**Kick-off: three-axis motion platform**

Driver-training centres want to put a driving cab on a moving floor, so that trainees feel braking, bends and kerbs. They need an electric motion platform with a large flat deck that heaves, pitches and rolls. We plan to build 50 a year. The centres' own technicians will look after it with ordinary hand tools.

**Load and motion**
- Payload is 500 kg. It stands on four feet or a frame, with its centre of mass within 300 mm of the deck's middle.
- Heave is at least 250 mm, at 150 mm/s or more.
- Pitch and roll are at least 10° each way from mid-height.
- Motion cues go up to 1 Hz.
- The deck must take a sideways push of 2.2 kN through its middle, from any direction, at any height.
- Running life is at least 5,000 hours under full payload.

**Size and mass**
- The deck is at least 1.8 × 2.8 m.
- Its top is no higher than 1.15 m when lowered, to suit the boarding steps.
- With the deck level, the platform stays within 3.5 × 2.5 m on plan. Operator controls and leads don't count.
- It weighs less than 500 kg without payload.

**Site**
- It stands indoors in a dry but dusty hall, on a concrete floor that may be drilled.
- The supply is a 400 V three-phase socket with neutral, 16 A. There is no compressed air, and no oil is allowed.
- The simulator's computer sends its commands over RS485.

**Safety and service**
- If power fails, the loaded deck must stay where it is.
- A stop button out of the deck's reach must take power off the drives.
- Motors, position sensors and routine wear parts outside the sealed units must be changeable with the deck in place.

Processes and suppliers are open.

The designer's answer:

## What one leg has to carry

Three axes need three driven legs. I set them at 120° on a radius of 875 mm, under a deck that I estimate at 250 kg.

- **Centred payload:** (500 + 250) × 9.81 / 3 = 2.5 kN a leg.
- **Payload 300 mm toward one leg:** 4,905 / 3 × (1 + 2 × 300 / 875) + 820 = 3.6 kN.
- **Sideways push:** a leg resists only across its own swing plane, so the worst-placed leg takes two thirds of 2.2 kN, or 1.47 kN.

A stroke of 300 mm gives the heave. The legs stand 1,312 mm apart from front to rear and 1,515 mm across, so the same stroke gives about 13° of pitch and 11° of roll each way.

## Guiding the deck and keeping it low

| Choice | Option | At the brief's limits | Result |
|---|---|---|---|
| Guidance | Sliding centre post, legs free at both ends | The post alone takes 2.2 kN × 1.17 m = 2.6 kN m, must also stop yaw, and stands where the cabinet should go | A fourth sliding unit; rejected |
| | Each leg on one tangential hinge | Worst leg takes 1.47 × 1.174 = 1.72 kN m | Chosen |
| Motor place | In line below the screw | With only the 263 mm of stroke that 10° of roll needs, 217 mm of motor and reducer replace a 62 mm belt housing: deck at 1,153 mm, before any coupling | Over 1,150; rejected |
| | Folded back beside the barrel | Deck at 1,035 mm | Chosen |
| Reduction | None, screw of 5 mm lead | 2π × 2.39 × 0.85 / 0.005 = 2.55 kN | Below 3.6 kN; rejected |
| | 3:1 reducer, screw of 10 mm lead | 3.8 kN | Chosen |

The hinges leave each leg one swing. At full pitch the front leg's head moves in by 1,312 × (1 − cos 13°) = 34 mm, about 2° of lean. The hinge allows 10°, and its stops keep a leg from falling over while the deck is off.

## Thrust, speed and holding

Each leg has a 750 W servo motor of 2.39 N m at 3,000 rpm, with a 17-bit absolute encoder.

- **Thrust:** 2π × 2.39 × 3 × 0.85 / 0.010 = 3.8 kN rated, against 3.6 kN needed. The drives are set to twice that at peak.
- **Speed:** 3,000 / 60 / 3 × 10 = 167 mm/s.
- **Belt:** 2 × 2.39 × 3 / 0.0306 = 470 N at peak. The 20 mm wide 8M belt bears about 800 N.
- **Reducer:** 14.3 N m at peak, against its 20 N m.
- **Brake:** 5 × 3 × 2π / 0.010 = 9.4 kN at the rod, more than the drive can lift.
- **Screw life:** with a load factor of 1.2, (29 / 4.32)³ million turns at a mean 637 rpm is about 7,900 h at the worst payload position.

Two angular-contact bearings in tandem take the load, and a third holds the screw down.

## A hinge that also stands sideways

The foot hinge carries the whole 1.72 kN m, so its bushes sit as far apart as a 110 mm wide fork allows. At 86 mm between centres each bears 20 kN, or 20,000 / (40 × 24) = 21 MPa, plus half the leg's own load. The pin is held in a solid steel block between the ears.

## Barrel, rod and upper joint

The barrel is an 80/60 mm aluminium tube. Its key groove and switch slots lie in the swing plane, close to the neutral axis of side bending. The moment at its foot is 1.57 kN m, about 60 MPa through the ring of screw holes.

A hollow 50/34 mm rod slides over the screw. At full stroke its bronze bush and the piston's guide strip are still 247 mm apart between centres. The bush then sees 4.1 kN, about 2 MPa.

On top, a swivel and a pin-and-block cross joint give three rotations. They also hold tension, since a load at a deck corner can pull on a leg.

## Deck and base

The deck is 2,000 × 3,150 mm: a tube grid under a 3 mm skin, with a rib and a stringer crossing over each leg. The skin is S355 because the payload's feet can stand between ribs, where I estimate 170 MPa.

The deck overhangs the base. If the base were loose, 450 × 811 / (1,575 − 811) = 478 kg at the deck's rear end would tip it over its rear rail, and a 500 kg cab could do that while it is being loaded. Each leg therefore stands on a 15 mm plate with four M16 floor anchors.

## Pieces at 50 machines a year

| Pieces | Material | Process and what it asks |
|---|---|---|
| Base and deck tubes | S235 | Sawn; straight or mitred ends, vents where welding closes them |
| Corner plates, joint pads | S235 | Laser-cut; threads drilled after welding |
| Deck skin | S355 | Laser-cut, folded; three panels joined over ribs |
| Cabinet | DC01 | Laser-cut, folded, powder-coated |
| Drive plate | S235 | Laser-cut, tapped, zinc-plated |
| Hinge bracket and lug, yokes, cross block | C45 | Milled, lower yoke partly turned; rounded inner corners |
| Hinge and cross pins | 16MnCr5 | Turned, case-hardened, ground |
| Belt housing, cover, motor plate | 6061-T6 | Milled from two main sides |
| Bearing housing, cap, piston | 6061-T6 | Turned; main fits cut in one chucking |
| Barrel | 6063-T6 | Extruded and drawn with groove and slots, then honed |
| Rod, rod flange, swivel plate | C45 | Turned; rod ground and chromed |
| Rod bush, guide key | Phosphor bronze | Turned; milled |
| Screw's tip guide | Acetal | Turned |
| Bearing retainer, spacer, washers, tip stop | C45 | Turned |
| Filter mats; controller board | Foam; FR4 | Laser-cut; etched and populated |

Motors, reducers, ball screws, bearings, belts, lined bushes, seals, switches and drives are bought.

## Power, stops and cables

A six-sided cabinet stands in the middle of the base. It holds three drives, one on each phase, and a controller that speaks RS485. Braking resistors sit outside its rear wall, and a fan draws air through foam mats. Wipers and filtered breathers keep dust out of the legs.

Power and encoder cables hang in a loop from each motor, with in-line plugs, and follow one brace to the cabinet. Three magnetic switches clamp into each barrel from outside. The stop button, on its own lead beyond the deck, drops the contactor, the drives' torque and the brakes' supply.

## Building and servicing it

1. Weld and coat the base, deck and cabinet.
2. Build each leg from the screw outward: piston, rod, bearings, barrel, cap, then belt housing, drive, hinge fork and upper joint.
3. Set the cabinet and its drive plate on the base.
4. Bolt the brackets down, lower the legs over them, tap in the hinge pins and connect the cables.
5. Lower the deck onto trestles over the legs and pin the three cross joints.
6. Anchor the corner plates on site.

For a belt or motor change the deck is first lowered onto the legs' buffers, as the brakes act through motor and belt. How a leg with a dead motor is propped, released and lowered has to be worked out. For a new belt, the cover and the motor pulley's lower flange come off. The belt then passes flat through the 6 mm between the screw pulley's washer and the hinge lug; it is 5.4 mm thick.

## Check against the brief

| Target | Verdict |
|---|---|
| 500 kg, up to 300 mm off centre | Drives, deck level: met by estimate, 3.66 of 3.83 kN with the rods' weight; the assumed 85% efficiency is to be tested. Held tilted, and skin under the feet: to be tested |
| Heave 250 mm at 150 mm/s | Met: 300 mm, 167 mm/s |
| Pitch and roll 10° | Met: about 13° and 11°; at 10° of pitch the middle has to stand 2 mm off mid-height |
| Cues to 1 Hz | Speed allows 167 / (2π) = 27 mm each way in heave; to be tested with the 1.4 Hz filter |
| 2.2 kN sideways | Static: bushes 23 of about 140 MPa, barrel 60 of about 170. Fatigue at the barrel's threads to be worked out; whole leg to be tested |
| 5,000 h | Screw, in level heave: met, 7,900 h. Bearings, reducer, belt and bushes: to be tested |
| Deck 1.8 × 2.8 m, top at most 1.15 m | Met: 2.0 × 3.15 m, 1.035 m; height to be checked again with the screw brakes |
| Within 3.5 × 2.5 m | Met: 3.15 × 2.19 m |
| Under 500 kg | Not shown: about 450 kg as drawn, before screw brakes and longer legs; to be weighed with them |
| 400 V, 16 A socket | Phases met by estimate: under 13 A at peak. Neutral open: harmonics can bring it to √3 × 12.6 = 22 A, so chokes or lower peaks have to be worked out |
| Dusty hall, no air or oil | All-electric, greased; dust sealing to be tested |
| RS485 commands | Provided; to be tested with the host |
| Holds on power failure | Missed: 9.4 kN a leg, but only while its belt is whole |
| Stop button out of reach | Met: 112 mm beyond the deck's end; drops the contactor |
| Service with deck in place | Motors and switches are reached from outside with hand tools; lowering a leg with a dead motor to be worked out; belt and bush changes to be tested |

These weak spots stay open:

- **Sway.** Slender legs alone guide the deck. I estimate 9.3 mm of give at full height under 2.2 kN. That is 237 N/mm under 750 kg, so it sways at about 2.8 Hz. Pitch and roll commands are to be filtered to half of that and stops ramped, by software that isn't in the model yet. An emergency stop still makes the deck ring; how far, and whether the barrels must be stiffer, is to be worked out.
- **One brake a leg, on the motor.** A broken belt would let that leg run down. The middle switch reveals a jumped belt, but it can't hold the load. No platform goes to a centre until each ball screw has a brake of its own that shuts when the belt fails, and that brake has caught a loaded leg with its belt off. To hold what the motor's brake holds, it needs 5 × 3 = 15 N m at the screw. Its size, what tells it that the belt has failed, how far the leg drops before it bites and its share of the 24 V supply have to be worked out. The belt housing has no room for it, so the legs must grow, within the 115 mm that the deck has left below its height limit. The model doesn't have these screw brakes or the longer legs yet.
- **Thin skin.** The payload must never stand on a single point.
- **Small reserve.** With the payload at its worst place, continuous thrust has only about 5% in hand. Holding a tall payload tilted can use that up, and the drives then work into their peak. The buyer has yet to give the height of the payload's centre; if the thrust worked out from it passes the rating, the motors must grow.

design.py (build123d, millimetres) builds the pieces and their assembly, and ends with product, the parts list, where each made piece names the folder of its shop programs. Its other words: bodies: what moves as one, the first standing still; joins: how the copies of a body hold; joints: a tree, each at 0 in the pose drawn; stops: copies that meet at the end of a range; loops: pins that close a linkage; couples: gears, screws, belts and cables; cables: drawn only; order: each copy with the way it comes from, and how far; show: about six seconds of the product at work; stands: false if it is held, hung or bolted down; mounted: what a wall, door or bench holds; carries: the load of its use; yearly: how many are made in a year; spec: the ratings, loads, sizes and flows of such a product; drives: what moves each axis; tools: tool points with their payload. Part 1 of 4:

FILE: design.py
"""Three-axis motion platform: a deck on three fold-back servo cylinders, each on a pivot and under a swivelling cross joint."""
from math import cos, degrees, pi, radians, sin, sqrt, tan

from build123d import *


LEAD_IN, BUSH_LEAD_IN = 0.5, 1  # chamfer of bores, spigots and shaft ends; and of a seat, under the bend of a bush's flange
PILOT_PLAY, RUN_PLAY, PRESS = 0.05, 0.04, 0.08  # off or on the shaft
PITCH = {3: 0.5, 4: 0.7, 5: 0.8, 6: 1, 8: 1.25, 10: 1.5, 12: 1.5, 16: 1.5, 20: 1.5}  # M12 and over are fine, for glands and breathers
CLEAR = {3: 3.4, 4: 4.5, 5: 5.5, 6: 6.6, 8: 9, 10: 11}
COUNTERBORE = {4: (7.5, 4.3), 5: (9.5, 5.5), 6: (10.5, 6.3), 8: (14, 8.5)}
DOWEL_D, DOWEL_SEAT, DOWEL_DEPTH = 6, 5.98, 8
VENT_D = 5  # lets the air out of a closed tube while it is welded
RIVET_NUTS = {5: (7, 10, 1, 13, 5.5), 6: (9, 13, 1.5, 18, 6.5)}  # hole, head, its height, length, thread

# Base
LEG_R, LEG_ANGLES = 875, (-90, 30, 150)
LONG_SIDE, SHORT_SIDE, HEX_MITRE = 1570, 620, 30
RAIL_W, RAIL_H, RAIL_WALL, RAIL_R = 50, 40, 4, 5
RAIL_SECTION = (RAIL_W, RAIL_H, RAIL_WALL, RAIL_R)
BASE_TOP = 42  # the frame stands 2 clear of the floor, on its corner plates
RAIL_Z = BASE_TOP - RAIL_H / 2
SHORT_AT = (2 * LONG_SIDE + SHORT_SIDE) / (2 * sqrt(3))
LONG_AT = (LONG_SIDE + 2 * SHORT_SIDE) / (2 * sqrt(3))
CENTRE_AT, CABINET_SCREW_AT = 160, 200  # centre frame and screws under the cabinet
MITRE_LOSS = RAIL_W * tan(radians(HEX_MITRE))
LONG_L, SHORT_L = LONG_SIDE - MITRE_LOSS, SHORT_SIDE - MITRE_LOSS
CENTRE_L = 2 * CENTRE_AT * tan(radians(HEX_MITRE)) - MITRE_LOSS
BRACE_ANGLE = 14  # a brace ends in one mitre on the short rail, its edge in the frame's corner
BRACE_COS, BRACE_TAN = cos(radians(BRACE_ANGLE)), tan(radians(BRACE_ANGLE))
BRACE_FOCUS = SHORT_AT - RAIL_W - (SHORT_SIDE / 2 - MITRE_LOSS - RAIL_W / 2 / BRACE_COS) / BRACE_TAN  # where a pair's centre lines meet
BRACE_L = (SHORT_AT - RAIL_W - CENTRE_AT) / BRACE_COS
BRACE_MID = (SHORT_AT - RAIL_W + CENTRE_AT) / 2
BRACE_NUT_X = (CABINET_SCREW_AT - BRACE_MID) / BRACE_COS
BRACE_VENT_X = BRACE_NUT_X + 30
PLATE_T, PLATE_IN, PLATE_OUT = 15, -90, 100
NOTCH_X, NOTCH_L, NOTCH_DEPTH = 62, 20, 4  # lets a cable tie round the brace
PLATE_EDGE = [(x, (LEG_R + x - BRACE_FOCUS) * BRACE_TAN - RAIL_W / 2 / BRACE_COS - depth) for x, depth in (
    (PLATE_OUT, 0), (NOTCH_X + NOTCH_L / 2, 0), (NOTCH_X + NOTCH_L / 2, NOTCH_DEPTH), (NOTCH_X - NOTCH_L / 2, NOTCH_DEPTH), (NOTCH_X - NOTCH_L / 2, 0), (PLATE_IN, 0))]
PLATE_OUTLINE = [(x, -y) for x, y in PLATE_EDGE[::-1]] + PLATE_EDGE
ANCHOR_D, ANCHOR_PITCH = 18, (104, 150)  # four M16 floor anchors close round the bracket take the leg's side moment out of the plate
PLATE_EARTH = (-75, 45)

# Lower pivot: a fork on a block. At 0.3 g and full height it bears 1720 N m about x: 20 kN and 21 MPa on each of its bushes, 86 apart
PIVOT_Z, PIVOT_W, PIVOT_SWING, PIVOT_PLAY, PIN_D = 48, 110, 10, 0.2, 40
LUG_BUSH, EAR_R, EAR_ROOT_R = (PIN_D, 44, 26, 53), 31, 8  # bush: bore, outside, length, flange
LUG_THRUST = (LUG_BUSH[1] - PIN_D) / 2
EAR_T = LUG_BUSH[2] - LUG_THRUST
EAR_GAP = PIVOT_W - 2 * EAR_T
HOLLOW_L, HOLLOW_R, HOLLOW_TOP, SPIGOT_H = 78, 9, 31, 7  # the block reaches up into the lug, whose spigot locates it in the belt housing
BRACKET_L, BRACKET_T, BRACKET_PITCH, BRACKET_RISE = 110, 21, 84, PIVOT_Z - PLATE_T
BLOCK_W, BLOCK_TOP, BLOCK_ROOT_R = EAR_GAP - 2 * LUG_THRUST - PIVOT_PLAY, 30, 4
STOP_X, EAR_ROOM, EAR_ROOM_R = 25, 64, 7  # the hollow's roof lands on a face of the block at each end of the swing; the ears dip into its foot
PIN_SEAT = PIN_D - 0.03  # the pin runs in its bushes, and is tapped into the block
PIN_FLAT_AT, PIN_FLAT_L, ROOT_R = 19, 12, 0.5  # hardened roots are round
KEEPER_L, KEEPER_FACE = 20, 40  # one set screw bears on the pin's flat, in the middle, where the side moment puts no load

# Belt housing: x runs from the screw toward the motor
CENTRES = 92
HOUSING_IN, HOUSING_OUT, HOUSING_W, HOUSING_R = -50, 139, 104, 5
HOUSING_L, HOUSING_X = HOUSING_OUT - HOUSING_IN, (HOUSING_OUT + HOUSING_IN) / 2
COVER_Z, COVER_T, HOUSING_TOP, ROOF_T = 66, 10, 128, 12
HOUSING_Z, ROOF_Z, LUG_H = COVER_Z + COVER_T, HOUSING_TOP - ROOF_T, COVER_Z - PIVOT_Z
HOUSING_H, LUG_TOP = HOUSING_TOP - HOUSING_Z, HOUSING_Z - PIVOT_Z
END_WALL, ROOM_R = 8, 9
ROOMS = [(HOUSING_IN + END_WALL, 42, 80), (24, HOUSING_OUT - END_WALL, 70)]  # from, to, width: under the barrel and under the motor
COVER_SEAM, COVER_ROW = -HOUSING_IN, 45  # the lug's flange carries the leg; the belt cover beside it comes off with the leg standing
FOOT_SCREWS = [(x, y) for x in (-41, 41) for y in (-COVER_ROW, COVER_ROW)]
COVER_SCREWS = [(x, y) for x in (64, 129) for y in (-COVER_ROW, COVER_ROW)]
FOOT_SCREW_THREAD, COVER_THREAD = 26, 14
PILOT_D, PILOT_L, SHAFT_HOLE = 50, 4, 40
MOTOR_PLATE, MOTOR_PLATE_T, MOTOR_PLATE_R, MOTOR_PLATE_SCREWS = (80, 90), 16, 5, (64, 80)  # its screws stand clear of the reducer's flange
MOTOR_PLATE_SUNK, SLIDE_PLAY, TENSION, TENSION_THREAD = 8, 0.2, 3, 15  # a jack screw draws the plate along a pocket, to tension the belt
MOTOR_PLATE_Z = HOUSING_TOP - MOTOR_PLATE_SUNK
MOTOR_PLATE_TOP, JACK_Z, JACK_THREAD = MOTOR_PLATE_Z + MOTOR_PLATE_T, MOTOR_PLATE_Z + MOTOR_PLATE_SUNK / 2, 11
BREATHER_Y, BREATHER_Z = 22, 88  # beside the earth screw on the inner end, under the switches' distributor
DISTRIBUTOR, DISTRIBUTOR_Z, DISTRIBUTOR_PITCH, SOCKET_PITCH, SOCKET_H = (60, 22, 18), 111, 50, 14, 15

# Motor (flange F75) and planetary reducer, both 70 frame
REDUCER_SUNK = 6  # so that its shaft runs through the whole pulley
REDUCER_Z = MOTOR_PLATE_TOP - REDUCER_SUNK
REDUCER_D, REDUCER_H, REDUCER_PILOT, REDUCER_PILOT_L, REDUCER_PCD, REDUCER_SHAFT, REDUCER_COLLAR, RATIO = 70, 50, 52, 5, 62, 16, 20, 3
REDUCER_SHOULDER, REDUCER_END = REDUCER_Z - 8, REDUCER_Z - 36
FRAME, FRAME_CHAMFER, ADAPTER_H, ADAPTER_HOLE = 70, 4, 40, 9
MOTOR_Z = REDUCER_Z + REDUCER_H + ADAPTER_H
MOTOR_AF, MOTOR_DIAGONAL, MOTOR_FLANGE_T, MOTOR_H, ENCODER_D, ENCODER_H = 68, 65, 8, 98, 66, 29
MOTOR_PILOT, MOTOR_PILOT_L, MOTOR_PCD, MOTOR_SHAFT, MOTOR_SHAFT_L = 60, 2.5, 75, 14, 30
FILLER_D, FILLER_Z = 7, 38  # the reducer's grease plug
OUTLET, OUTLET_X, POWER_OUTLET_Z, ENCODER_OUTLET_Z = 12, 39, 44, 86

# Belt stage: HTD 8M, 1 to 1; it pulls 470 N at the drives' peak and bears 800
BELT_PITCH, BELT_W, BELT_BACK, BELT_LAND, PULLEY_TEETH = 8, 20, 1.55, 0.69, 24
BELT_TOOTH = [(0.96, 3.17), (1.77, 2.61), (2.37, 1.56), (2.9, 0)]
PULLEY_R = PULLEY_TEETH * BELT_PITCH / (2 * pi)
BELT_TEETH = PULLEY_TEETH + 2 * CENTRES // BELT_PITCH
PULLEY_Z, PULLEY_L, PULLEY_FLANGE_D, PULLEY_FLANGE_T, PULLEY_GROOVE = 93, 22, 66, 1, 3.46
PULLEY_TOP, SHAFT_END, PULLEY_HUB_D = PULLEY_Z + PULLEY_L, PULLEY_Z + 1, 35
BELT_Z = (PULLEY_Z + PULLEY_TOP - PULLEY_FLANGE_T) / 2
KEY_L, KEYS = 18, {12: (4, 2.5, 1.8), 16: (5, 3, 2.3)}  # DIN 6885 by shaft: width, depth in the shaft, depth in the hub
KEY_Z, REDUCER_KEY_Z, KEY_CHAMFER = (SHAFT_END + PULLEY_TOP) / 2, (REDUCER_SHOULDER + REDUCER_END) / 2, {12: 0.2, 16: 0.3}
END_WASHER_D, END_WASHER_T = 22, 4  # countersunk, so that a belt laid flat passes beneath it

# Ball screw 25 x 10 and its fixed bearing
# In steady heave at full speed, with a load factor of 1.2, it lasts 25,000 h under a centred payload, and 7900 h under the 3600 N of the worst place.
STROKE, SPARE, SWITCH_BEYOND = 300, 8, 2  # from full speed a drive stops in 3, between its end switch and the buffer
SCREW_D, SCREW_LEAD, SCREW_L, JOURNAL_D, JOURNAL_THREAD, DRIVE_D, TIP_L = 25, 10, 445, 15, 12, 12, 12
NUT_D, NUT_L, NUT_M, NUT_NOSE, NUT_OUT = 43, 84, 40, 19, 15  # its threaded nose is screwed into the piston; its end stands out, for a hook spanner
BEARING_D, BEARING_W, BEARING_RING, BEARING_Z, BEARING_LIP, BEARINGS = 42, 13, 27, 128, 35, 3  # 7302 B: two in tandem bear the load, the third holds the screw down
SHOULDER_Z = BEARING_Z + BEARINGS * BEARING_W
SPACER_D, SPACER_L, LOCK_NUT_AF, LOCK_NUT_H = 22, 4, 22, 8
RETAINER_D, RETAINER_T, RETAINER_PCD, RETAINER_SEAT, RETAINER_RELIEF, RETAINER_THREAD = 58, 6, 51, 2, 1, 12
RETAINER_GAP = 0.5  # the retainer stands clear of the housing, so that it clamps the outer rings whatever their width
BUFFER_D, BUFFER_BORE, BUFFER_H = 40, 27, 20
BUFFER_Z = SHOULDER_Z + RETAINER_T - RETAINER_SEAT
NUT_Z = BUFFER_Z + BUFFER_H + SPARE
PISTON_Z, TIP_Z = NUT_Z + NUT_OUT, SHOULDER_Z + SCREW_L
TIP_BUFFER_H = TIP_Z - (NUT_Z + NUT_L + STROKE + SPARE)  # the nut stops on it, short of the thread's end
TIP_STOP_D, TIP_STOP_T = 32, 7

# Barrel, piston and rod
BARREL_D, BARREL_Z, BARREL_TOP, CAP_H = 80, 150, 793, 19
BARREL_L = BARREL_TOP - BARREL_Z
BORE_D, BARREL_PCD, FOOT_THREAD, CAP_THREAD = 60, 70, 20, 13
BARREL_SCREW_FIRST, BARREL_SCREW_STEP = 23.5, 19  # eight M6 in each half of the foot, between the key groove and the switch slots
BARREL_TURNS = (0, 180, 180)  # groove and slots lie in the plane of the leg's swing, where side loads don't bend the barrel; the slots face the rear
GROOVE_W, GROOVE_TO, GROOVE_R = 10.3, 35, 0.5  # key groove at +x, as extruded and drawn
SWITCH_SLOT_D, SWITCH_SLOT_AT, SWITCH_SLOT_OPEN, SWITCH_ANGLES, SWITCH_L = 4.2, 37.8, 3, (170, 180, 190), 24  # C-slots, one for each switch and its lead
CAP_SPIGOT, ROD_BUSH_D, ROD_BUSH_L, GREASE_D, WIPER_D, WIPER_H, NIPPLE_ANGLE, NIPPLE_Z = 38, 55, 40, 52, 58, 7, 165, 7
BUSH_CLOSES, WIPER_SQUEEZE = 0.03, 0.3  # the bush's bore closes by so much when it is pressed in, and the cap's spigot swells by the rest of the press
GREASE_PORT_ANGLE, GREASE_PORT_Z, GREASE_PORT_THREAD = 144, 50, 8  # with the rod run out, a grease needle reaches the screw here
GREASE_PLUG_L, GREASE_PLUG_SUNK = 6, 0.2  # the thread runs out short of the bore, so the plug can't reach the piston
CAP_EARTH_ANGLE, CAP_EARTH_R, CAP_EARTH_THREAD = 180, 34, 10
PISTON_D, PISTON_L, STRIP_Z, STRIP_W, STRIP_T = 59, 150, 4, 20, 1.5  # the strip lies low on its skirt, far from the rod's bush
NUT_SEAT, NUT_SCREW_Z, NUT_SCREW_L = NUT_L - NUT_NOSE - NUT_OUT, 38, 6  # a set screw locks the nut
PISTON_VENT_D = 3  # opposite the key: the hollow rod breathes round the piston, into the key groove
STRIP_D, MAGNET_D, MAGNET_BORE, MAGNET_H = BORE_D - 0.06, 59, 53, 6
GUIDE_W, GUIDE_L, GUIDE_H, GUIDE_Z, GUIDE_FLOOR = 10, 26, 7, 76, 26.5
ROD_D, ROD_TOP = 50, 826
ROD_BORE, ROD_FOOT_M, ROD_HEAD_M, ROD_PITCH, ROD_THREAD_L, STUD_L, RELIEF_W, CHROME_ROOM = 34, 48, 39, 1.5, 67, 40, 3.15, 0.1
PISTON_RELIEF_D, NUT_RELIEF_D, FLANGE_RELIEF_D = ROD_FOOT_M + 0.5, NUT_M + 0.5, ROD_HEAD_M - 2.3  # DIN 76
ROD_Z = PISTON_Z + PISTON_L - ROD_THREAD_L
ROD_L = ROD_TOP - ROD_Z
SWITCH_ZS = [PISTON_Z + PISTON_L - MAGNET_H / 2 + stroke for stroke in (-SWITCH_BEYOND, STROKE / 2, STROKE + SWITCH_BEYOND)]

# Swivel and cross joint
HUB_D, HUB_AF, HUB_FLAT_L = ROD_D - CHROME_ROOM, 46, 12  # as thick as the rod, so that it follows it through the wiper while the buffer gives
FLANGE_D, FLANGE_Z, FLANGE_T, FLANGE_PCD, SWIVEL_T, NECK_D = 95, 841, 16, 80, 14, 60
SWIVEL_Z = FLANGE_Z + FLANGE_T
SWIVEL_PILOT_D, SWIVEL_PILOT_L, SWIVEL_ROOM, SWIVEL_BUSH = 42, 7, 38, (25, 28, 11.5, 35)
SWIVEL_WASHER_D, SWIVEL_WASHER_T, SWIVEL_THREAD, SWIVEL_PLAY = 36, 7, 21, 0.3
SWIVEL_THRUST = (SWIVEL_BUSH[1] - SWIVEL_BUSH[0]) / 2
NECK_Z = SWIVEL_Z + SWIVEL_T + SWIVEL_THRUST
SPIGOT_END = SWIVEL_Z - SWIVEL_PILOT_L - SWIVEL_THRUST - SWIVEL_PLAY
CROSS_Z, CROSS, CROSS_R, YOKE_GAP, YOKE_EAR_T, YOKE_R, YOKE_DEPTH = 922, 32, 3, 34.1, 11, 14, 27
YOKE_W = YOKE_GAP + 2 * YOKE_EAR_T
LARGE_BUSH, SMALL_BUSH = (16, 18, 12, 24), (10, 12, 12, 18)
SMALL_PIN_HEAD, SMALL_PIN_HEAD_T, CLIP_GROOVE, CLIP_W, SMALL_PIN_END = 15, 3, 9.6, 1.1, 2.5  # DIN 471 groove
CLIP_AT = YOKE_W + 0.3
YOKE_FLANGE, YOKE_FLANGE_T, YOKE_FLANGE_R, YOKE_PITCH = 96, 10, 8, 72
YOKE_DOWELS = [(-YOKE_PITCH / 2, 0), (YOKE_PITCH / 2, 0)]

# Deck
DECK_W, DECK_L, DECK_Z, EDGE = 2000, 3150, 972, 50
EDGE_SECTION = (EDGE, EDGE, 2, 4)
RIB_W, RIB_H, RIB_PITCH, RIBS = 40, 60, LEG_R / 2, 7  # a rib and a stringer cross over each leg
RIB_SECTION = (RIB_W, RIB_H, 2, 4)
RIB_YS = [(k - RIBS // 2) * RIB_PITCH for k in range(RIBS)]
STRINGER_XS = [k * LEG_R * cos(radians(30)) for k in (-1, 0, 1)]
SIDE_RAIL_L, END_RAIL_L, RIB_L, STRINGER_L = DECK_L - EDGE, DECK_W - EDGE, DECK_W - 2 * EDGE, RIB_PITCH - RIB_W
END_STRINGER_L = DECK_L / 2 - EDGE - RIB_YS[-1] - RIB_W / 2
SKIN_T, SKIN_INSET, SKIN_BEND = 3, 7, 3
SKIN_Z, SKIN_W, SKIN_DROP = DECK_Z + RIB_H, DECK_W - 2 * SKIN_INSET, RIB_H - EDGE
DECK_TOP = SKIN_Z + SKIN_T
MIDDLE_L = 2 * RIB_PITCH  # three panels fit the laser's table; they are welded over ribs and ground flush
END_L = DECK_L / 2 - SKIN_INSET - RIB_PITCH
PAD, PAD_T, PAD_R, PAD_EARTH, PAD_DOWEL_DEPTH = 130, 12, 10, (-30, 56), DOWEL_DEPTH + 1
YOKE_TOP = DECK_Z - PAD_T - CROSS_Z

# Cabinet: a wall is named by the angle that it faces; s runs along it, anticlockwise
CABINET_AT, CABINET_H, WALL_T, WALL_BEND = 273, 327, 1.5, 1.5
CABINET_Z = BASE_TOP + RIVET_NUTS[6][2]
SEAM_S = 130  # butt seams on the rear slanted walls
SLOT_WALLS, SLOT_L, SLOT_W, SLOT_GRID, SLOT_Z = (-150, -30), 66, 8, (90, 26, 3, 6), 160
MAT_L, MAT_H, MAT_T = 270, 165, 5
CABLE_SIDES = (-1, 1, -1)  # the brace that each leg's cables follow
ENTRY_D, ENTRY_BORE, ENTRY_SLIT, ENTRY_Z, ENTRY_S = 30, 24, 10.5, 21, (CABINET_AT - BRACE_FOCUS) * BRACE_TAN
FAN, FAN_T, FAN_PITCH, FAN_HOLE, GUARD_T = 120, 25, 105, 114, 1.6
FAN_WALL, FAN_S, FAN_Z = 30, -50, 150
RESISTOR_SS, RESISTOR_Z, RESISTOR_SIZE, RESISTOR_PITCH = (0, -85, 85), 150, (60, 165, 70), 177  # caged, outside the rear wall, away from the drives
RESISTOR_EARTH, RESISTOR_EARTH_THREAD, GLAND_WAYS = (18, -76), 10, (-2.4, 4.6)  # each cage's own earth lead goes in beside its cable
GLAND_Z, MAINS_GLAND_S, STOP_GLAND_S, EARTH_S, EARTH_Z = 24, 42, -42, -135, 110  # in the rear wall
FLOOR_T, FLOOR_AT, FLOOR_CORNER, SLEEVE_L = 2, CABINET_AT - WALL_T - 0.2, 3, 10
FLOOR_HOLE, SLEEVE_D, CABINET_WASHER = 9, 16, (17, 6.4, 3)  # round M6 screws, these holes take up 1.5 of the welded frame's error
LID_Z, LID_T, LID_AT, LID_CORNER = 292, 2, CABINET_AT - WALL_T - 1.5, 6
ANGLE_LEG, ANGLE_W, ANGLE_T, ANGLE_BEND, ANGLE_HOLE = 32, 60, 2.5, 2.5, 18
LID_PCD = 2 * (CABINET_AT - WALL_T - ANGLE_HOLE)
KNOB_D, KNOB_H, KNOBS = 25, 22.5, [(-72, 76), (72, 76)]
DATA_XY, RIM_CLIP_S, RIM_CLIP_W, LID_EARTH = (195, -45), -134, 10, (-150, 120)
GLAND_PLAY = 0.3

# Drive plate and what stands on it
TRAY_AT, TRAY_T, TRAY_CORNER = 225, 4, 15
TRAY_Z = CABINET_Z + FLOOR_T + SLEEVE_L
TRAY_TOP = TRAY_Z + TRAY_T
DRIVES, DRIVE_SIZE, DRIVE_PITCH, FOOT_T = [(-45, -75), (45, -75), (-135, -75)], (50, 150, 150), 162, 3
DRIVE_PORTS = {"mains": (-12, 60), "resistor": (12, 60), "earth": (12, 35), "bus in": (12, 10), "bus out": (-12, 10), "stop in": (12, -10), "stop out": (-12, -10),
               "signals": (-12, -30), "encoder": (12, -58), "motor": (-12, -58)}
PORT, PORT_H = 16, 10
FILTER_XY, FILTER_SIZE, FILTER_PITCH = (-192, -14), (50, 90, 45), 102
DIN_XY, DIN_L, DIN_PITCH, DIN_W, DIN_H = (0, 114), 290, 275, 35, 7.5
MODULES = {"Breaker": (-92, 72, 85, 72), "Terminal block": (-34, 40, 60, 50), "Earth block": (0, 24, 60, 50), "Contactor": (37, 45, 80, 86),
           "Safety relay": (74, 22.5, 99, 114), "Power supply": (110, 40, 125, 113)}  # x, width, length, height
BOARD_XY, BOARD_W, BOARD_L, BOARD_T, BOARD_R, BOARD_PITCH, BOARD_HOLE, STANDOFF_H = (160, -25), 90, 140, 1.6, 3, (80, 130), 3.2, 10
BOARD_Z = TRAY_TOP + STANDOFF_H
BOARD_PORTS = {"supply": (-22, 62), "stop": (0, 62), "fan": (22, 62), "drive 1": (-37, 24), "drive 2": (-37, 8), "drive 3": (-37, 40), "bus": (-37, -32),
               "switches 1": (-22, -62), "switches 2": (0, -62), "switches 3": (22, -62), "host": (37, -32)}
DATA_PLUG_XY = (125, 480)

# The main switch and the stop station stand beyond the deck, on leads; on site they are fixed at hand height
STATION_Y, STATION_L, STATION_W, ISOLATOR_H, STOP_H, BUTTON_PITCH = 1740, 106, 68, 70, 53, 44
ISOLATOR_XY, STOP_XY, MAINS_PLUG_XY, MAINS_PLUG_D = (-MAINS_GLAND_S, STATION_Y), (-STOP_GLAND_S, STATION_Y), (-MAINS_GLAND_S, 1950), 60

# Harness
POWER_D, ENCODER_CABLE_D, SIGNAL_D, PAIR_D, CORE_D, DATA_D, SWITCH_LEAD_D = 8, 6, 4, 3, 1.5, 5, 2.6
MAINS_D, FEED_D, BRANCH_D, EARTH_D = 11, 8, 7, 3.6  # five, four and up to three cores of 1.5 mm2; one of 2.5 mm2
RESISTOR_CABLE_D, STOP_CABLE_D = 8, 7
TIE_W, TIE_T, BUNDLE_H = 4.8, 1.3, 9
LANES = {"earth": -9.9, "switches": -6, "motor": 0.2, "encoder": 7.4}  # side by side on a brace
RISER_AT, RISER_Z = 236, 100  # where they turn up inside the cabinet
TIES = [(750, 545, 325), (930, 615, 325), (930, 760, 520)]  # from the middle, leg by leg
PLUG_D, PLUG_L, MOTOR_PLUG = 16, 64, (14, 11, 36)
FRONT_PLUGS = {"encoder": ((-15, 72, 106), (-0.62, 0.58, -0.53)), "motor": ((5, 84, 80), (-0.5, 0.62, -0.6))}  # where each starts, and the way it hangs
REAR_PLUGS = {"encoder": ((128, 105, 140), (0, 0.8, -0.6)), "motor": ((140, 112, 90), (0, 0.85, -0.5))}
SERRATED_T, TERMINAL_T, TERMINAL_L, TERMINAL_BARREL = 0.6, 0.8, 20, 5  # earth points

UP = (Align.CENTER, Align.CENTER, Align.MIN)
DOWN = (Align.CENTER, Align.CENTER, Align.MAX)
FLIP, TO_X, TO_Y = Rot(180, 0, 0), Rot(0, 90, 0), Rot(-90, 0, 0)


def circle_points(pcd, count, start=0):
    return [polar(pcd / 2, start + k * 360 / count) for k in range(count)]


def polar(r, angle):
    return r * cos(radians(angle)), r * sin(radians(angle))


def corners(dx, dy, x=0, y=0):
    return [(x + i * dx / 2, y + j * dy / 2) for i, j in ((-1, -1), (1, -1), (1, 1), (-1, 1))]


def ends(pitch, x, y):
    return [(x, y - pitch / 2), (x, y + pitch / 2)]


def sink(d, depth):
    """A hole down from each of the current locations."""
    Cylinder(d / 2, depth, align=DOWN, mode=Mode.SUBTRACT)


def tap_drill(m):
    return round(m - PITCH[m] + 0.001, 1)


def tap_hole_depth(m, depth):
    return depth + 3 * PITCH[m]


def tapped(m, depth):
    """A blind thread, with its tap drill three pitches deeper."""
    sink(m, depth)
    sink(tap_drill(m), tap_hole_depth(m, depth))


def countersink_d(m):
    """For ISO 10642."""
    return 2.24 * m


def countersunk(m, depth):
    sink(CLEAR[m], depth)
    Cone(m / 2, countersink_d(m) / 2, (countersink_d(m) - m) / 2, align=DOWN, mode=Mode.SUBTRACT)


def counterbored(m, depth):
    sink(CLEAR[m], depth)
    sink(*COUNTERBORE[m])


def mouth(d, size=LEAD_IN):
    """The lead-in of a bore."""
    Cone(d / 2, d / 2 + size, size, align=DOWN, mode=Mode.SUBTRACT)


def stepped(start, *steps, bore=False):
    """Points (r, z) of a shaft or bore from its steps (diameter, up to z[, chamfer]), with each projecting corner chamfered."""
    way, points = -1 if bore else 1, []
    for k, (d, end, *size) in enumerate(steps):
        r, c = d / 2, size[0] if size else LEAD_IN
        low = c and (k == 0 or way * (r - steps[k - 1][0] / 2) > c)
        high = c and (k == len(steps) - 1 or way * (r - steps[k + 1][0] / 2) > c)
        points += [(r - way * c, start), (r, start + c)] if low else [(r, start)]
        points += [(r, end - c), (r - way * c, end)] if high else [(r, end)]
        start = end
    return points


def half_section(outside, inside=None):
    with BuildSketch(Plane.XZ) as section:
        Polygon(*outside, *(inside[::-1] if inside else [(0, outside[-1][1]), (0, outside[0][1])]), align=None)
    return section.sketch


def groove(d, over, z, width):
    """Takes away the ring between two diameters, from z upward."""
    add(Pos(0, 0, z) * turned(*ring(over, d, width, 0)), mode=Mode.SUBTRACT)


def turned(outside, inside=None):
    with BuildPart() as piece:
        revolve(half_section(outside, inside), Axis.Z)
    return piece.part


def ring(d, bore, length, chamfer_size=LEAD_IN):
    return stepped(0, (d, length, chamfer_size)), stepped(0, (bore, length, chamfer_size), bore=True)


def tube(section, length, start=0, end=0):
    """Rectangular tube along x, its ends mitred in plan."""
    w, h, wall, r = section
    with BuildPart() as piece:
        with BuildSketch(Plane.YZ):
            RectangleRounded(w, h, r)
            RectangleRounded(w - 2 * wall, h - 2 * wall, r - wall, mode=Mode.SUBTRACT)
        extrude(amount=length / 2 + w, both=True)
        with BuildSketch():
            Polygon(*[(x + y * tan(radians(a)), y) for x, y, a in ((-length / 2, -w, start), (length / 2, -w, end), (length / 2, w, end), (-length / 2, w, start))], align=None)
        extrude(amount=h, both=True, mode=Mode.INTERSECT)
    return piece.part


def vented_tube(section, length, mitre=0):
    with BuildPart() as piece:
        add(tube(section, length, -mitre, mitre))
        with Locations(Pos(0, 0, -section[1] / 2) * FLIP):
            sink(VENT_D, 2 * section[2])
    return piece.part


def hexagon(apothem, corner):
    with BuildSketch() as outline:
        RegularPolygon(apothem, 6, major_radius=False)
        fillet(outline.vertices(), corner)
    return outline.sketch


def wall_plane(angle, s=0, z=0):
    """On the outside of a cabinet wall, z outward; heights count from the cabinet's foot."""
    out, along = Vector(*polar(1, angle)), Vector(*polar(1, angle + 90))
    return Plane(out * CABINET_AT + along * s + Vector(0, 0, z), x_dir=along, z_dir=out)


# ---------------------------------------------------------------- base


def make_long_rail():
    return vented_tube(RAIL_SECTION, LONG_L, HEX_MITRE)


def make_short_rail():
    return tube(RAIL_SECTION, SHORT_L, -HEX_MITRE, HEX_MITRE)


def make_centre_rail():
    return vented_tube(RAIL_SECTION, CENTRE_L, HEX_MITRE)


def make_brace():
    with BuildPart() as brace:
        add(tube(RAIL_SECTION, BRACE_L, BRACE_ANGLE, BRACE_ANGLE))
        with Locations((BRACE_NUT_X, 0, RAIL_H / 2)):  # through both walls, as every other brace lies upside down
            sink(RIVET_NUTS[6][0], RAIL_H)
        with Locations(Pos(BRACE_VENT_X, RAIL_W / 2) * TO_Y):
            sink(VENT_D, 2 * RAIL_WALL)
    return brace.part


def make_corner_plate():
    with BuildPart() as plate:
        with BuildSketch():
            Polygon(*PLATE_OUTLINE, align=None)
            with GridLocations(*ANCHOR_PITCH, 2, 2):
                Circle(ANCHOR_D / 2, mode=Mode.SUBTRACT)
            with GridLocations(BRACKET_PITCH, BRACKET_PITCH, 2, 2):
                Circle(10 / 2, mode=Mode.SUBTRACT)
            with Locations(PLATE_EARTH):
                Circle(5 / 2, mode=Mode.SUBTRACT)
        extrude(amount=PLATE_T)
    return plate.part


# ---------------------------------------------------------------- lower pivot


FOOT_FACE = BRACKET_T - BRACKET_RISE
STOP_TAN, STOP_PEAK = tan(radians(PIVOT_SWING)), HOLLOW_TOP / cos(radians(PIVOT_SWING))
BLOCK_FLANK = [(BRACKET_L / 2, FOOT_FACE), (STOP_X, STOP_PEAK - STOP_X * STOP_TAN), ((STOP_PEAK - BLOCK_TOP) / STOP_TAN, BLOCK_TOP)]


def bracket_foot():
    with BuildSketch() as foot:
        RectangleRounded(BRACKET_L, PIVOT_W, HOUSING_R)
        with GridLocations(0, BLOCK_W + PIVOT_W, 1, 2):
            RectangleRounded(EAR_ROOM, PIVOT_W, EAR_ROOM_R, mode=Mode.SUBTRACT)
    return foot.sketch


def make_pivot_bracket():
    half = [(BRACKET_L / 2, -BRACKET_RISE), *BLOCK_FLANK]
    with BuildPart() as bracket:
        with BuildSketch(Plane.XY.offset(-BRACKET_RISE)):
            add(bracket_foot())
            with GridLocations(BRACKET_PITCH, BRACKET_PITCH, 2, 2):
                Circle(CLEAR[10] / 2, mode=Mode.SUBTRACT)
        extrude(amount=BRACKET_RISE + BLOCK_TOP)
        with BuildSketch(Plane.YZ):
            with Locations((0, FOOT_FACE)), GridLocations(BLOCK_W + PIVOT_W, 0, 2, 1):
                RectangleRounded(PIVOT_W, PIVOT_W, BLOCK_ROOT_R, align=(Align.CENTER, Align.MIN))
        extrude(amount=BRACKET_L, both=True, mode=Mode.SUBTRACT)
        with BuildSketch(Plane.XZ):
            Polygon(*half, *[(-x, z) for x, z in half[::-1]], align=None)
        extrude(amount=PIVOT_W, both=True, mode=Mode.INTERSECT)
        with Locations(Pos(0, BLOCK_W / 2) * TO_Y, Pos(0, -BLOCK_W / 2) * TO_Y * FLIP):
            sink(PIN_SEAT, BLOCK_W / 2)
            mouth(PIN_SEAT)
        with Locations(Pos(-KEEPER_FACE, 0) * TO_X * FLIP):
            sink(8, KEEPER_FACE)
            Cylinder(COUNTERBORE[8][0] / 2, BRACKET_L, align=UP, mode=Mode.SUBTRACT)
    return bracket.part


def lug_flange():
    with BuildSketch() as flange:
        RectangleRounded(2 * COVER_SEAM, PIVOT_W, HOUSING_R)
    return flange.sketch


def lug_spigot():
    with BuildSketch() as spigot:
        add(room_outline(*ROOMS[0]))
        offset(amount=-SLIDE_PLAY / 2)
    return spigot.sketch


def make_pivot_lug():
    with BuildPart() as lug:
        with BuildSketch(Plane.XZ):
            Rectangle(2 * COVER_SEAM, LUG_TOP, align=(Align.CENTER, Align.MIN))
            with GridLocations(2 * EAR_R + PIVOT_W, 0, 2, 1):
                SlotOverall(PIVOT_W, 2 * EAR_ROOT_R, mode=Mode.SUBTRACT)
            with BuildLine():
                CenterArc((0, 0), EAR_R, 180, 180)
                Line((-EAR_R, 0), (EAR_R, 0))
            make_face()
        extrude(amount=PIVOT_W / 2, both=True)
        extrude(lug_flange(), PIVOT_W, both=True, mode=Mode.INTERSECT)
        with BuildSketch(Plane.XY.offset(LUG_TOP)):
            add(lug_spigot())
        extrude(amount=SPIGOT_H)
        chamfer(lug.edges().group_by(Axis.Z)[-1], LEAD_IN)
        with Locations((0, 0, LUG_H)):
            Box(PIVOT_W, EAR_GAP, PIVOT_W, align=DOWN, mode=Mode.SUBTRACT)
        with BuildSketch():
            RectangleRounded(HOLLOW_L, EAR_GAP, HOLLOW_R)
        extrude(amount=HOLLOW_TOP, mode=Mode.SUBTRACT)
        add(TO_Y * bush_seat(LUG_BUSH[1], PIVOT_W, EAR_GAP), mode=Mode.SUBTRACT)
        with Locations(*[Pos(x, y, EAR_ROOT_R) * FLIP for x, y in FOOT_SCREWS]):
            counterbored(8, LUG_TOP)
            Cylinder(COUNTERBORE[8][0] / 2, EAR_ROOT_R, align=UP, mode=Mode.SUBTRACT)
    return lug.part


def make_pivot_pin():
    with BuildPart() as pin:
        revolve(half_section(stepped(-PIVOT_W / 2, (PIN_SEAT, PIVOT_W / 2, 1))), Axis.Z)
        with BuildSketch(Plane.XZ):
            with Locations((-PIN_FLAT_AT, 0)):
                RectangleRounded(PIN_D, PIN_FLAT_L, ROOT_R, align=(Align.MAX, Align.CENTER))
        extrude(amount=PIN_D, both=True, mode=Mode.SUBTRACT)
    return pin.part


# ---------------------------------------------------------------- fold-back drive


def housing_outline(start=HOUSING_IN, end=HOUSING_OUT):
    with BuildSketch() as outline:
        with Locations((HOUSING_X, 0)):
            RectangleRounded(HOUSING_L, HOUSING_W, HOUSING_R)
        with Locations(((start + end) / 2, 0)):
            Rectangle(end - start, 2 * HOUSING_W, mode=Mode.INTERSECT)
    return outline.sketch


def room_outline(start, end, width):
    with BuildSketch() as outline:
        with Locations(((start + end) / 2, 0)):
            RectangleRounded(end - start, width, ROOM_R)
    return outline.sketch


BARREL_SCREWS = [polar(BARREL_PCD / 2, side + BARREL_SCREW_FIRST + k * BARREL_SCREW_STEP) for side in (0, 180) for k in range(8)]
PASSAGES = circle_points(BARREL_PCD, 2)  # the air that the rod moves goes from the key groove to the breather, whichever way round the barrel stands
TENSION_SCREWS = corners(*MOTOR_PLATE_SCREWS, CENTRES)
SLIDE = (MOTOR_PLATE[0] + TENSION, MOTOR_PLATE[1] + SLIDE_PLAY, MOTOR_PLATE_R)
DISTRIBUTOR_SCREWS = [(-DISTRIBUTOR_PITCH / 2, 0), (DISTRIBUTOR_PITCH / 2, 0)]
END_WALL_THREADS = [(12, BREATHER_Y, BREATHER_Z), (5, 0, BREATHER_Z), *[(4, y, DISTRIBUTOR_Z) for y, _ in DISTRIBUTOR_SCREWS]]


def make_belt_housing():
    with BuildPart() as housing:
        extrude(housing_outline(), HOUSING_H)
        for room in ROOMS:
            extrude(room_outline(*room), HOUSING_H - ROOF_T, mode=Mode.SUBTRACT)
        with BuildSketch(Plane.XY.offset(HOUSING_H)):
            Circle(PILOT_D / 2)
            with Locations((CENTRES, 0)):
                Circle(SHAFT_HOLE / 2)
            with Locations(*PASSAGES):
                Circle(CLEAR[5] / 2)
        extrude(amount=-ROOF_T, mode=Mode.SUBTRACT)
        with BuildSketch(Plane.XY.offset(HOUSING_H)):
            with Locations((CENTRES, 0)):
                RectangleRounded(*SLIDE)
        extrude(amount=-MOTOR_PLATE_SUNK, mode=Mode.SUBTRACT)
        with Locations((0, 0, HOUSING_H)):
            mouth(PILOT_D)
        with Locations(*[(x, y, MOTOR_PLATE_Z - HOUSING_Z) for x, y in TENSION_SCREWS]):
            tapped(5, TENSION_THREAD)
        with Locations(Pos(HOUSING_OUT, 0, JACK_Z - HOUSING_Z) * TO_X):
            sink(CLEAR[4], END_WALL)
        with Locations(*[Pos(x, y, ROOF_Z - HOUSING_Z) * FLIP for x, y in BARREL_SCREWS]):
            counterbored(6, ROOF_T)
        with Locations(*[Pos(*p) * FLIP for p in FOOT_SCREWS]):
            tapped(8, FOOT_SCREW_THREAD)
        with Locations(*[Pos(*p) * FLIP for p in COVER_SCREWS]):
            tapped(5, COVER_THREAD)
        for m, y, z in END_WALL_THREADS:
            with Locations(Pos(HOUSING_IN, y, z - HOUSING_Z) * TO_X * FLIP):
                sink(m, END_WALL)
    return housing.part


def make_belt_cover():
    with BuildPart() as cover:
        extrude(housing_outline(start=COVER_SEAM), COVER_T)
        with Locations(*[Pos(*p) * FLIP for p in COVER_SCREWS]):
            counterbored(5, COVER_T)
    return cover.part


REDUCER_SCREWS, REDUCER_SEAT = circle_points(REDUCER_PCD, 4, 45), REDUCER_D + 0.5
MOTOR_SCREWS = circle_points(MOTOR_PCD, 4, 45)


def make_motor_plate():
    with BuildPart() as plate:
        with BuildSketch():
            RectangleRounded(*MOTOR_PLATE, MOTOR_PLATE_R)
            Circle(SHAFT_HOLE / 2, mode=Mode.SUBTRACT)
            with GridLocations(*MOTOR_PLATE_SCREWS, 2, 2):
                SlotCenterToCenter(TENSION, CLEAR[5], mode=Mode.SUBTRACT)
        extrude(amount=MOTOR_PLATE_T)
        with Locations((0, 0, MOTOR_PLATE_T)):
            sink(REDUCER_SEAT, REDUCER_SUNK)
        with Locations((0, 0, MOTOR_PLATE_T - REDUCER_SUNK)):
            sink(REDUCER_PILOT, REDUCER_PILOT_L + 0.5)
            mouth(REDUCER_PILOT)
        with Locations(Pos(MOTOR_PLATE[0] / 2, 0, JACK_Z - MOTOR_PLATE_Z) * TO_X):
            tapped(4, JACK_THREAD)
        with Locations(*[Pos(*p) * FLIP for p in REDUCER_SCREWS]):
            countersunk(5, MOTOR_PLATE_T)
    return plate.part


def frame_outline(plane):
    with BuildSketch(plane) as outline:
        Rectangle(FRAME, FRAME)
        chamfer(outline.vertices(), FRAME_CHAMFER)
    return outline.sketch


def make_reducer_body():
    with BuildPart() as body:
        revolve(half_section(stepped(-REDUCER_PILOT_L, (REDUCER_PILOT - PILOT_PLAY, 0), (REDUCER_D, REDUCER_H)),
                             stepped(-REDUCER_PILOT_L, (REDUCER_COLLAR + 0.1, 14, 0), (46, 32, 0), (MOTOR_SHAFT + 0.1, REDUCER_H, 0), bore=True)), Axis.Z)
        with Locations(*[Pos(*p) * FLIP for p in REDUCER_SCREWS]):
            sink(5, 13)
        with Locations(Pos(REDUCER_D / 2, 0, FILLER_Z) * TO_X):
            Cylinder(FILLER_D / 2, 2)
        add(Pos(REDUCER_D / 2, 0, FILLER_Z) * TO_X * hex_socket(3, 3, 1), mode=Mode.SUBTRACT)
    return body.part


def make_reducer_flange():
    with BuildPart() as flange:
        extrude(frame_outline(Plane.XY), ADAPTER_H)
        with Locations((0, 0, ADAPTER_H)):
            sink(42, ADAPTER_H)
            sink(MOTOR_PILOT, MOTOR_PILOT_L + 0.5)
            with Locations(*MOTOR_SCREWS):
                sink(5, 15)
        with Locations(Pos(0, FRAME / 2, ADAPTER_H / 2 + 2) * TO_Y):  # way in to the clamp screw
            sink(ADAPTER_HOLE, FRAME)
    return flange.part


def make_reducer_input():
    top = REDUCER_H + ADAPTER_H - 5
    with BuildPart() as hub:
        revolve(half_section(stepped(26.1, (20, 31.9, 0), (MOTOR_SHAFT, REDUCER_H + 0.1, 0), (34, top))), Axis.Z)
        with Locations((0, 0, top)):
            sink(MOTOR_SHAFT, MOTOR_SHAFT_L - 3)
            Box(20, 1.5, 18, align=(Align.MIN, Align.CENTER, Align.MAX), mode=Mode.SUBTRACT)  # slit of the clamp
    return hub.part


def keyway(shaft, z):
    """A closed DIN 6885 keyway toward +x."""
    width, depth, _ = KEYS[shaft]
    with BuildSketch(Plane.YZ.offset(shaft / 2 - depth)) as slot:
        with Locations((0, z)):
            SlotOverall(KEY_L, width, rotation=90)
    return slot.sketch


def make_reducer_output():
    with BuildPart() as shaft:
        revolve(half_section(stepped(REDUCER_END - REDUCER_Z, (REDUCER_SHAFT, REDUCER_SHOULDER - REDUCER_Z), (REDUCER_COLLAR, 14.1, 0.3), (44, 26, 0))), Axis.Z)
        extrude(keyway(REDUCER_SHAFT, REDUCER_KEY_Z - REDUCER_Z), REDUCER_SHAFT, mode=Mode.SUBTRACT)
        with Locations(Pos(0, 0, REDUCER_END - REDUCER_Z) * FLIP):
            sink(5, 12)
    return shaft.part


def make_motor_case():
    with BuildPart() as case:
        extrude(frame_outline(Plane.XY), MOTOR_FLANGE_T)
        Cylinder((MOTOR_PILOT - PILOT_PLAY) / 2, MOTOR_PILOT_L, align=DOWN)
        with BuildSketch():
            Rectangle(MOTOR_AF, MOTOR_AF)
            Rectangle(MOTOR_DIAGONAL, MOTOR_DIAGONAL, rotation=45, mode=Mode.INTERSECT)
        extrude(amount=MOTOR_H)
        with Locations((OUTLET_X - 1, 0, POWER_OUTLET_Z), (OUTLET_X - 1, 0, ENCODER_OUTLET_Z)):
            Box(OUTLET + 2, OUTLET + 2, OUTLET, align=UP)
        with Locations(*[(x, y, MOTOR_FLANGE_T) for x, y in MOTOR_SCREWS]):
            sink(CLEAR[5], MOTOR_FLANGE_T)
        revolve(half_section(stepped(-MOTOR_PILOT_L, (MOTOR_SHAFT + 0.1, 14, 0), (38, 70, 0), (MOTOR_SHAFT + 0.1, MOTOR_H, 0))), Axis.Z, mode=Mode.SUBTRACT)
    return case.part


def make_encoder_cap():
    with BuildPart() as cap:
        Cylinder(ENCODER_D / 2, ENCODER_H, align=UP)
        fillet(cap.edges().group_by(Axis.Z)[-1], 3)
        Cylinder(15, ENCODER_H + 1, align=UP)
        Cylinder(ENCODER_D / 2 - 2.5, ENCODER_H - 2.5, align=UP, mode=Mode.SUBTRACT)
    return cap.part


def make_motor_rotor():
    return turned(stepped(-MOTOR_SHAFT_L, (MOTOR_SHAFT, 14.1), (37, 69.9, 0), (MOTOR_SHAFT, MOTOR_H + 12)))


def pulley(shaft, start=0, hub=0):
    """Its first gap lies at that angle; the one with a hub has a flange at that end."""
    width, _, depth = KEYS[shaft]
    tip = PULLEY_R - BELT_LAND
    with BuildSketch() as gap:
        Polygon((0.3, 2.6), (-PULLEY_GROOVE, 2.45), (-PULLEY_GROOVE, -2.45), (0.3, -2.6), align=None)
        fillet(gap.vertices().sort_by(Axis.X)[:2], 2.24)
    with BuildPart() as wheel:
        with BuildSketch():
            Circle(tip)
            with PolarLocations(tip, PULLEY_TEETH, start):
                add(gap.sketch, mode=Mode.SUBTRACT)
        extrude(amount=PULLEY_L)
        if hub:
            with Locations((0, 0, PULLEY_L)):
                Cylinder(PULLEY_FLANGE_D / 2, PULLEY_FLANGE_T, align=DOWN)
                Cylinder(PULLEY_HUB_D / 2, hub, align=UP)
        with BuildSketch():
            Circle(shaft / 2)
            Rectangle(shaft / 2 + depth, width, align=(Align.MIN, Align.CENTER))
        extrude(amount=PULLEY_L + hub, mode=Mode.SUBTRACT)
    return wheel.part


def make_screw_pulley():
    return pulley(DRIVE_D)


def make_motor_pulley():
    return pulley(REDUCER_SHAFT, degrees(CENTRES % BELT_PITCH / PULLEY_R), REDUCER_SHOULDER - PULLEY_TOP)


def on_belt(s, h):
    """The point s along the pitch line, clockwise from the screw pulley's top, and h outside it."""
    half = CENTRES + pi * PULLEY_R
    turn = max(s % half - CENTRES, 0) / PULLEY_R
    x, y = min(s % half, CENTRES) + (PULLEY_R + h) * sin(turn), (PULLEY_R + h) * cos(turn)
    return (x, y) if 0 <= s < half else (CENTRES - x, -y)

def make_belt():
    tooth = [(-u, h) for u, h in BELT_TOOTH[::-1]] + BELT_TOOTH
    with BuildPart() as belt:
        with BuildSketch():
            with Locations((CENTRES / 2, 0)):
                SlotCenterToCenter(CENTRES, 2 * (PULLEY_R + BELT_BACK))
            Polygon(*[on_belt(k * BELT_PITCH + u, -BELT_LAND - h) for k in range(BELT_TEETH) for u, h in tooth][::-1], align=None, mode=Mode.SUBTRACT)
        extrude(amount=BELT_W / 2, both=True)
    return belt.part


def parallel_key(shaft):
    with BuildPart() as key:
        with BuildSketch():
            SlotOverall(KEY_L, KEYS[shaft][0])
        extrude(amount=KEYS[shaft][0])
        chamfer(key.edges().filter_by(Plane.XY), KEY_CHAMFER[shaft])
    return key.part


def countersunk_washer(outside, m):
    """Bears on z = 0, its screw coming from below."""
    with BuildPart() as washer:
        revolve(half_section(outside), Axis.Z)
        with Locations(Pos(0, 0, outside[0][1]) * FLIP):
            countersunk(m, -outside[0][1])
    return washer.part


END_WASHER = stepped(-END_WASHER_T, (END_WASHER_D, 0, 0.3))
FLANGE_WASHER = stepped(-END_WASHER_T, (PULLEY_FLANGE_D, 0, 1))  # the motor pulley's lower flange; with it off, the belt slides off both pulleys


def make_end_washer():
    return countersunk_washer(END_WASHER, 5)


def make_flange_washer():
    return countersunk_washer(FLANGE_WASHER, 5)


# ---------------------------------------------------------------- screw and its bearings


def make_ball_screw():
    with BuildPart() as screw:
        revolve(half_section(stepped(SHAFT_END - SHOULDER_Z, (DRIVE_D, PULLEY_TOP - SHOULDER_Z), (JOURNAL_D, 0, 0.3), (SCREW_D, SCREW_L), (JOURNAL_D, SCREW_L + TIP_L))), Axis.Z)
        extrude(keyway(DRIVE_D, KEY_Z - SHOULDER_Z), DRIVE_D, mode=Mode.SUBTRACT)
        with Locations(Pos(0, 0, SHAFT_END - SHOULDER_Z) * FLIP):
            sink(5, 12)
        with Locations((0, 0, SCREW_L + TIP_L)):
            sink(6, 15)
    return screw.part


def make_ball_nut():
    with BuildPart() as nut:
        revolve(half_section(stepped(0, (NUT_D, NUT_L - NUT_NOSE, 0), (NUT_M, NUT_L)), stepped(0, (SCREW_D + 0.1, NUT_L), bore=True)), Axis.Z)
        with Locations(Pos(NUT_D / 2, 0, NUT_OUT / 2) * TO_X):  # for the spanner's pin
            sink(5, 4)
    return nut.part


def make_bearing_inner_ring():
    return turned(*ring(BEARING_RING, JOURNAL_D, BEARING_W, 0.3))


def make_bearing_outer_ring():
    return turned(*ring(BEARING_D, BEARING_RING + 0.1, BEARING_W, 0.3))


BEARING_SPACER = ring(SPACER_D, JOURNAL_D + 0.1, SPACER_L, 0.3)


def make_bearing_spacer():
    return turned(*BEARING_SPACER)


FOOT_H, FOOT_TOP = BARREL_Z - HOUSING_TOP, SHOULDER_Z - RETAINER_GAP - HOUSING_TOP
BEARING_HOUSING = (stepped(-PILOT_L, (PILOT_D - PILOT_PLAY, 0), (BARREL_D, FOOT_H), (BORE_D - PILOT_PLAY, FOOT_TOP)),
                   stepped(-PILOT_L, (BEARING_LIP, BEARING_Z - HOUSING_TOP), (BEARING_D, FOOT_TOP), bore=True))
RETAINER_SCREWS = circle_points(RETAINER_PCD, 4, 45)


def make_bearing_housing():
    with BuildPart() as housing:
        revolve(half_section(*BEARING_HOUSING), Axis.Z)
        with Locations(*[(x, y, FOOT_H) for x, y in BARREL_SCREWS]):
            sink(CLEAR[6], FOOT_H)
        with Locations((*PASSAGES[0], FOOT_H)):
            sink(CLEAR[5], FOOT_H)
        with Locations(*[(x, y, FOOT_TOP) for x, y in RETAINER_SCREWS]):
            tapped(4, RETAINER_THREAD)
    return housing.part


RETAINER = (stepped(0, (RETAINER_D, RETAINER_T)), stepped(0, (BEARING_LIP, RETAINER_RELIEF), (BUFFER_BORE, RETAINER_T - RETAINER_SEAT), (BUFFER_D, RETAINER_T), bore=True))


def make_bearing_retainer():
    with BuildPart() as retainer:
        revolve(half_section(*RETAINER), Axis.Z)
        with Locations(*[(x, y, RETAINER_T) for x, y in RETAINER_SCREWS]):
            sink(CLEAR[4], RETAINER_T)
    return retainer.part


TIP_GUIDE = ring(ROD_BORE - 0.4, JOURNAL_D + 0.1, TIP_L - 0.2)
TIP_STOP = ring(TIP_STOP_D, CLEAR[6], TIP_STOP_T)


def make_buffer_ring():
    return turned(*ring(BUFFER_D - 0.1, BUFFER_BORE, BUFFER_H))


def make_tip_buffer():
    return turned(*ring(TIP_STOP_D, SCREW_D - 0.6, TIP_BUFFER_H))


def make_tip_guide():
    return turned(*TIP_GUIDE)


def make_tip_stop():
    return turned(*TIP_STOP)


# ---------------------------------------------------------------- barrel, piston and rod

BARREL = ring(BARREL_D, BORE_D, BARREL_L)
CAP_SCREWS = circle_points(BARREL_PCD, 6, 30)
GREASE_PORT_AT = Rot(0, 0, GREASE_PORT_ANGLE) * Pos(BARREL_D / 2, 0, GREASE_PORT_Z) * TO_X
SWITCH_SLOTS = [Rot(0, 0, a) * Pos(SWITCH_SLOT_AT, 0) for a in SWITCH_ANGLES]


def make_barrel():
    with BuildPart() as barrel:
        revolve(half_section(*BARREL), Axis.Z)
        with BuildSketch():
            RectangleRounded(GROOVE_TO, GROOVE_W, GROOVE_R, align=(Align.MIN, Align.CENTER))
            with Locations(*SWITCH_SLOTS):
                Circle(SWITCH_SLOT_D / 2)
                Rectangle(SWITCH_SLOT_D, SWITCH_SLOT_OPEN, align=(Align.MIN, Align.CENTER))
        extrude(amount=BARREL_L, mode=Mode.SUBTRACT)
        with Locations(*[Pos(*p) * FLIP for p in BARREL_SCREWS]):
            tapped(6, FOOT_THREAD)
        with Locations(*[(x, y, BARREL_L) for x, y in CAP_SCREWS]):
            tapped(4, CAP_THREAD)
        with Locations(GREASE_PORT_AT):
            sink(6, GREASE_PORT_THREAD)
            sink(tap_drill(6), BARREL_D / 2)
    return barrel.part


def make_position_switch():
    """Goes into a 4 mm C-slot from the front, and is clamped there by its own screw."""
    with BuildPart() as switch:
        with BuildSketch():
            Circle(SWITCH_SLOT_D / 2)
            Rectangle(BARREL_D / 2 - SWITCH_SLOT_AT, SWITCH_SLOT_OPEN, align=(Align.MIN, Align.CENTER))
            Rectangle(2 * SWITCH_SLOT_D, SWITCH_SLOT_OPEN, mode=Mode.INTERSECT)
        extrude(amount=SWITCH_L / 2, both=True)
        with Locations(Pos(BARREL_D / 2 - SWITCH_SLOT_AT, 0, SWITCH_L / 3) * TO_X):
            sink(1.5, 1.5)
    return switch.part


def make_distributor():
    """Three M8 sockets with their plugs toward +y, and one cable from its face."""
    with BuildPart() as distributor:
        with BuildSketch():
            RectangleRounded(*DISTRIBUTOR[:2], 3)
            with Locations(*DISTRIBUTOR_SCREWS):
                Circle(CLEAR[4] / 2, mode=Mode.SUBTRACT)
        extrude(amount=DISTRIBUTOR[2])
        with BuildSketch(Plane.XZ.offset(-DISTRIBUTOR[1] / 2)):
            with Locations((0, DISTRIBUTOR[2] / 2)), GridLocations(SOCKET_PITCH, 0, 3, 1):
                Circle(5)
        extrude(amount=-SOCKET_H)
    return distributor.part


FRONT_CAP = (stepped(-CAP_SPIGOT, (BORE_D - PILOT_PLAY - (PRESS - BUSH_CLOSES), 0), (BARREL_D, CAP_H)),
             stepped(-CAP_SPIGOT, (ROD_BUSH_D, ROD_BUSH_L - CAP_SPIGOT), (GREASE_D, CAP_H - WIPER_H, 0.3), (WIPER_D, CAP_H), bore=True))
NIPPLE_AT = Rot(0, 0, NIPPLE_ANGLE) * Pos(BARREL_D / 2, 0, NIPPLE_Z) * TO_X
NIPPLE_THREAD, CAP_EARTH = 8, polar(CAP_EARTH_R, CAP_EARTH_ANGLE)


def make_front_cap():
    with BuildPart() as cap:
        revolve(half_section(*FRONT_CAP), Axis.Z)
        with Locations(*[(x, y, CAP_H) for x, y in CAP_SCREWS]):
            counterbored(4, CAP_H)
        with Locations((*CAP_EARTH, CAP_H)):
            tapped(5, CAP_EARTH_THREAD)
        with Locations(NIPPLE_AT):
            sink(6, NIPPLE_THREAD)
            sink(tap_drill(6), BARREL_D / 2)
    return cap.part


ROD_BUSH = ring(ROD_BUSH_D + PRESS, ROD_D + BUSH_CLOSES, ROD_BUSH_L)


def make_rod_bush():
    return turned(*ROD_BUSH)


def make_wiper():
    lip, heel = (ROD_D - CHROME_ROOM) / 2 - WIPER_SQUEEZE, ROD_D / 2 + 1.5
    with BuildPart() as wiper:
        with BuildSketch(Plane.XZ):
            Polygon((heel, 0), (WIPER_D / 2 - 0.5, 0), (WIPER_D / 2, 0.5), (WIPER_D / 2, WIPER_H), (heel, WIPER_H), (lip, WIPER_H + 1.5), (lip, WIPER_H), (heel, 3), align=None)
        revolve(axis=Axis.Z)
    return wiper.part


NOSE_ROOM = NUT_SEAT + NUT_NOSE + 1
PISTON = (stepped(0, (PISTON_D, PISTON_L - MAGNET_H), (MAGNET_BORE - 0.1, PISTON_L)),
          stepped(0, (NUT_D + SLIDE_PLAY, NUT_SEAT), (NUT_M, NOSE_ROOM, 0), (ROD_BORE, PISTON_L - ROD_THREAD_L), (ROD_FOOT_M, PISTON_L, 0), bore=True))
STRIP_ROOT, STRIP_GROOVE = STRIP_D - 2 * STRIP_T, STRIP_W + 0.2
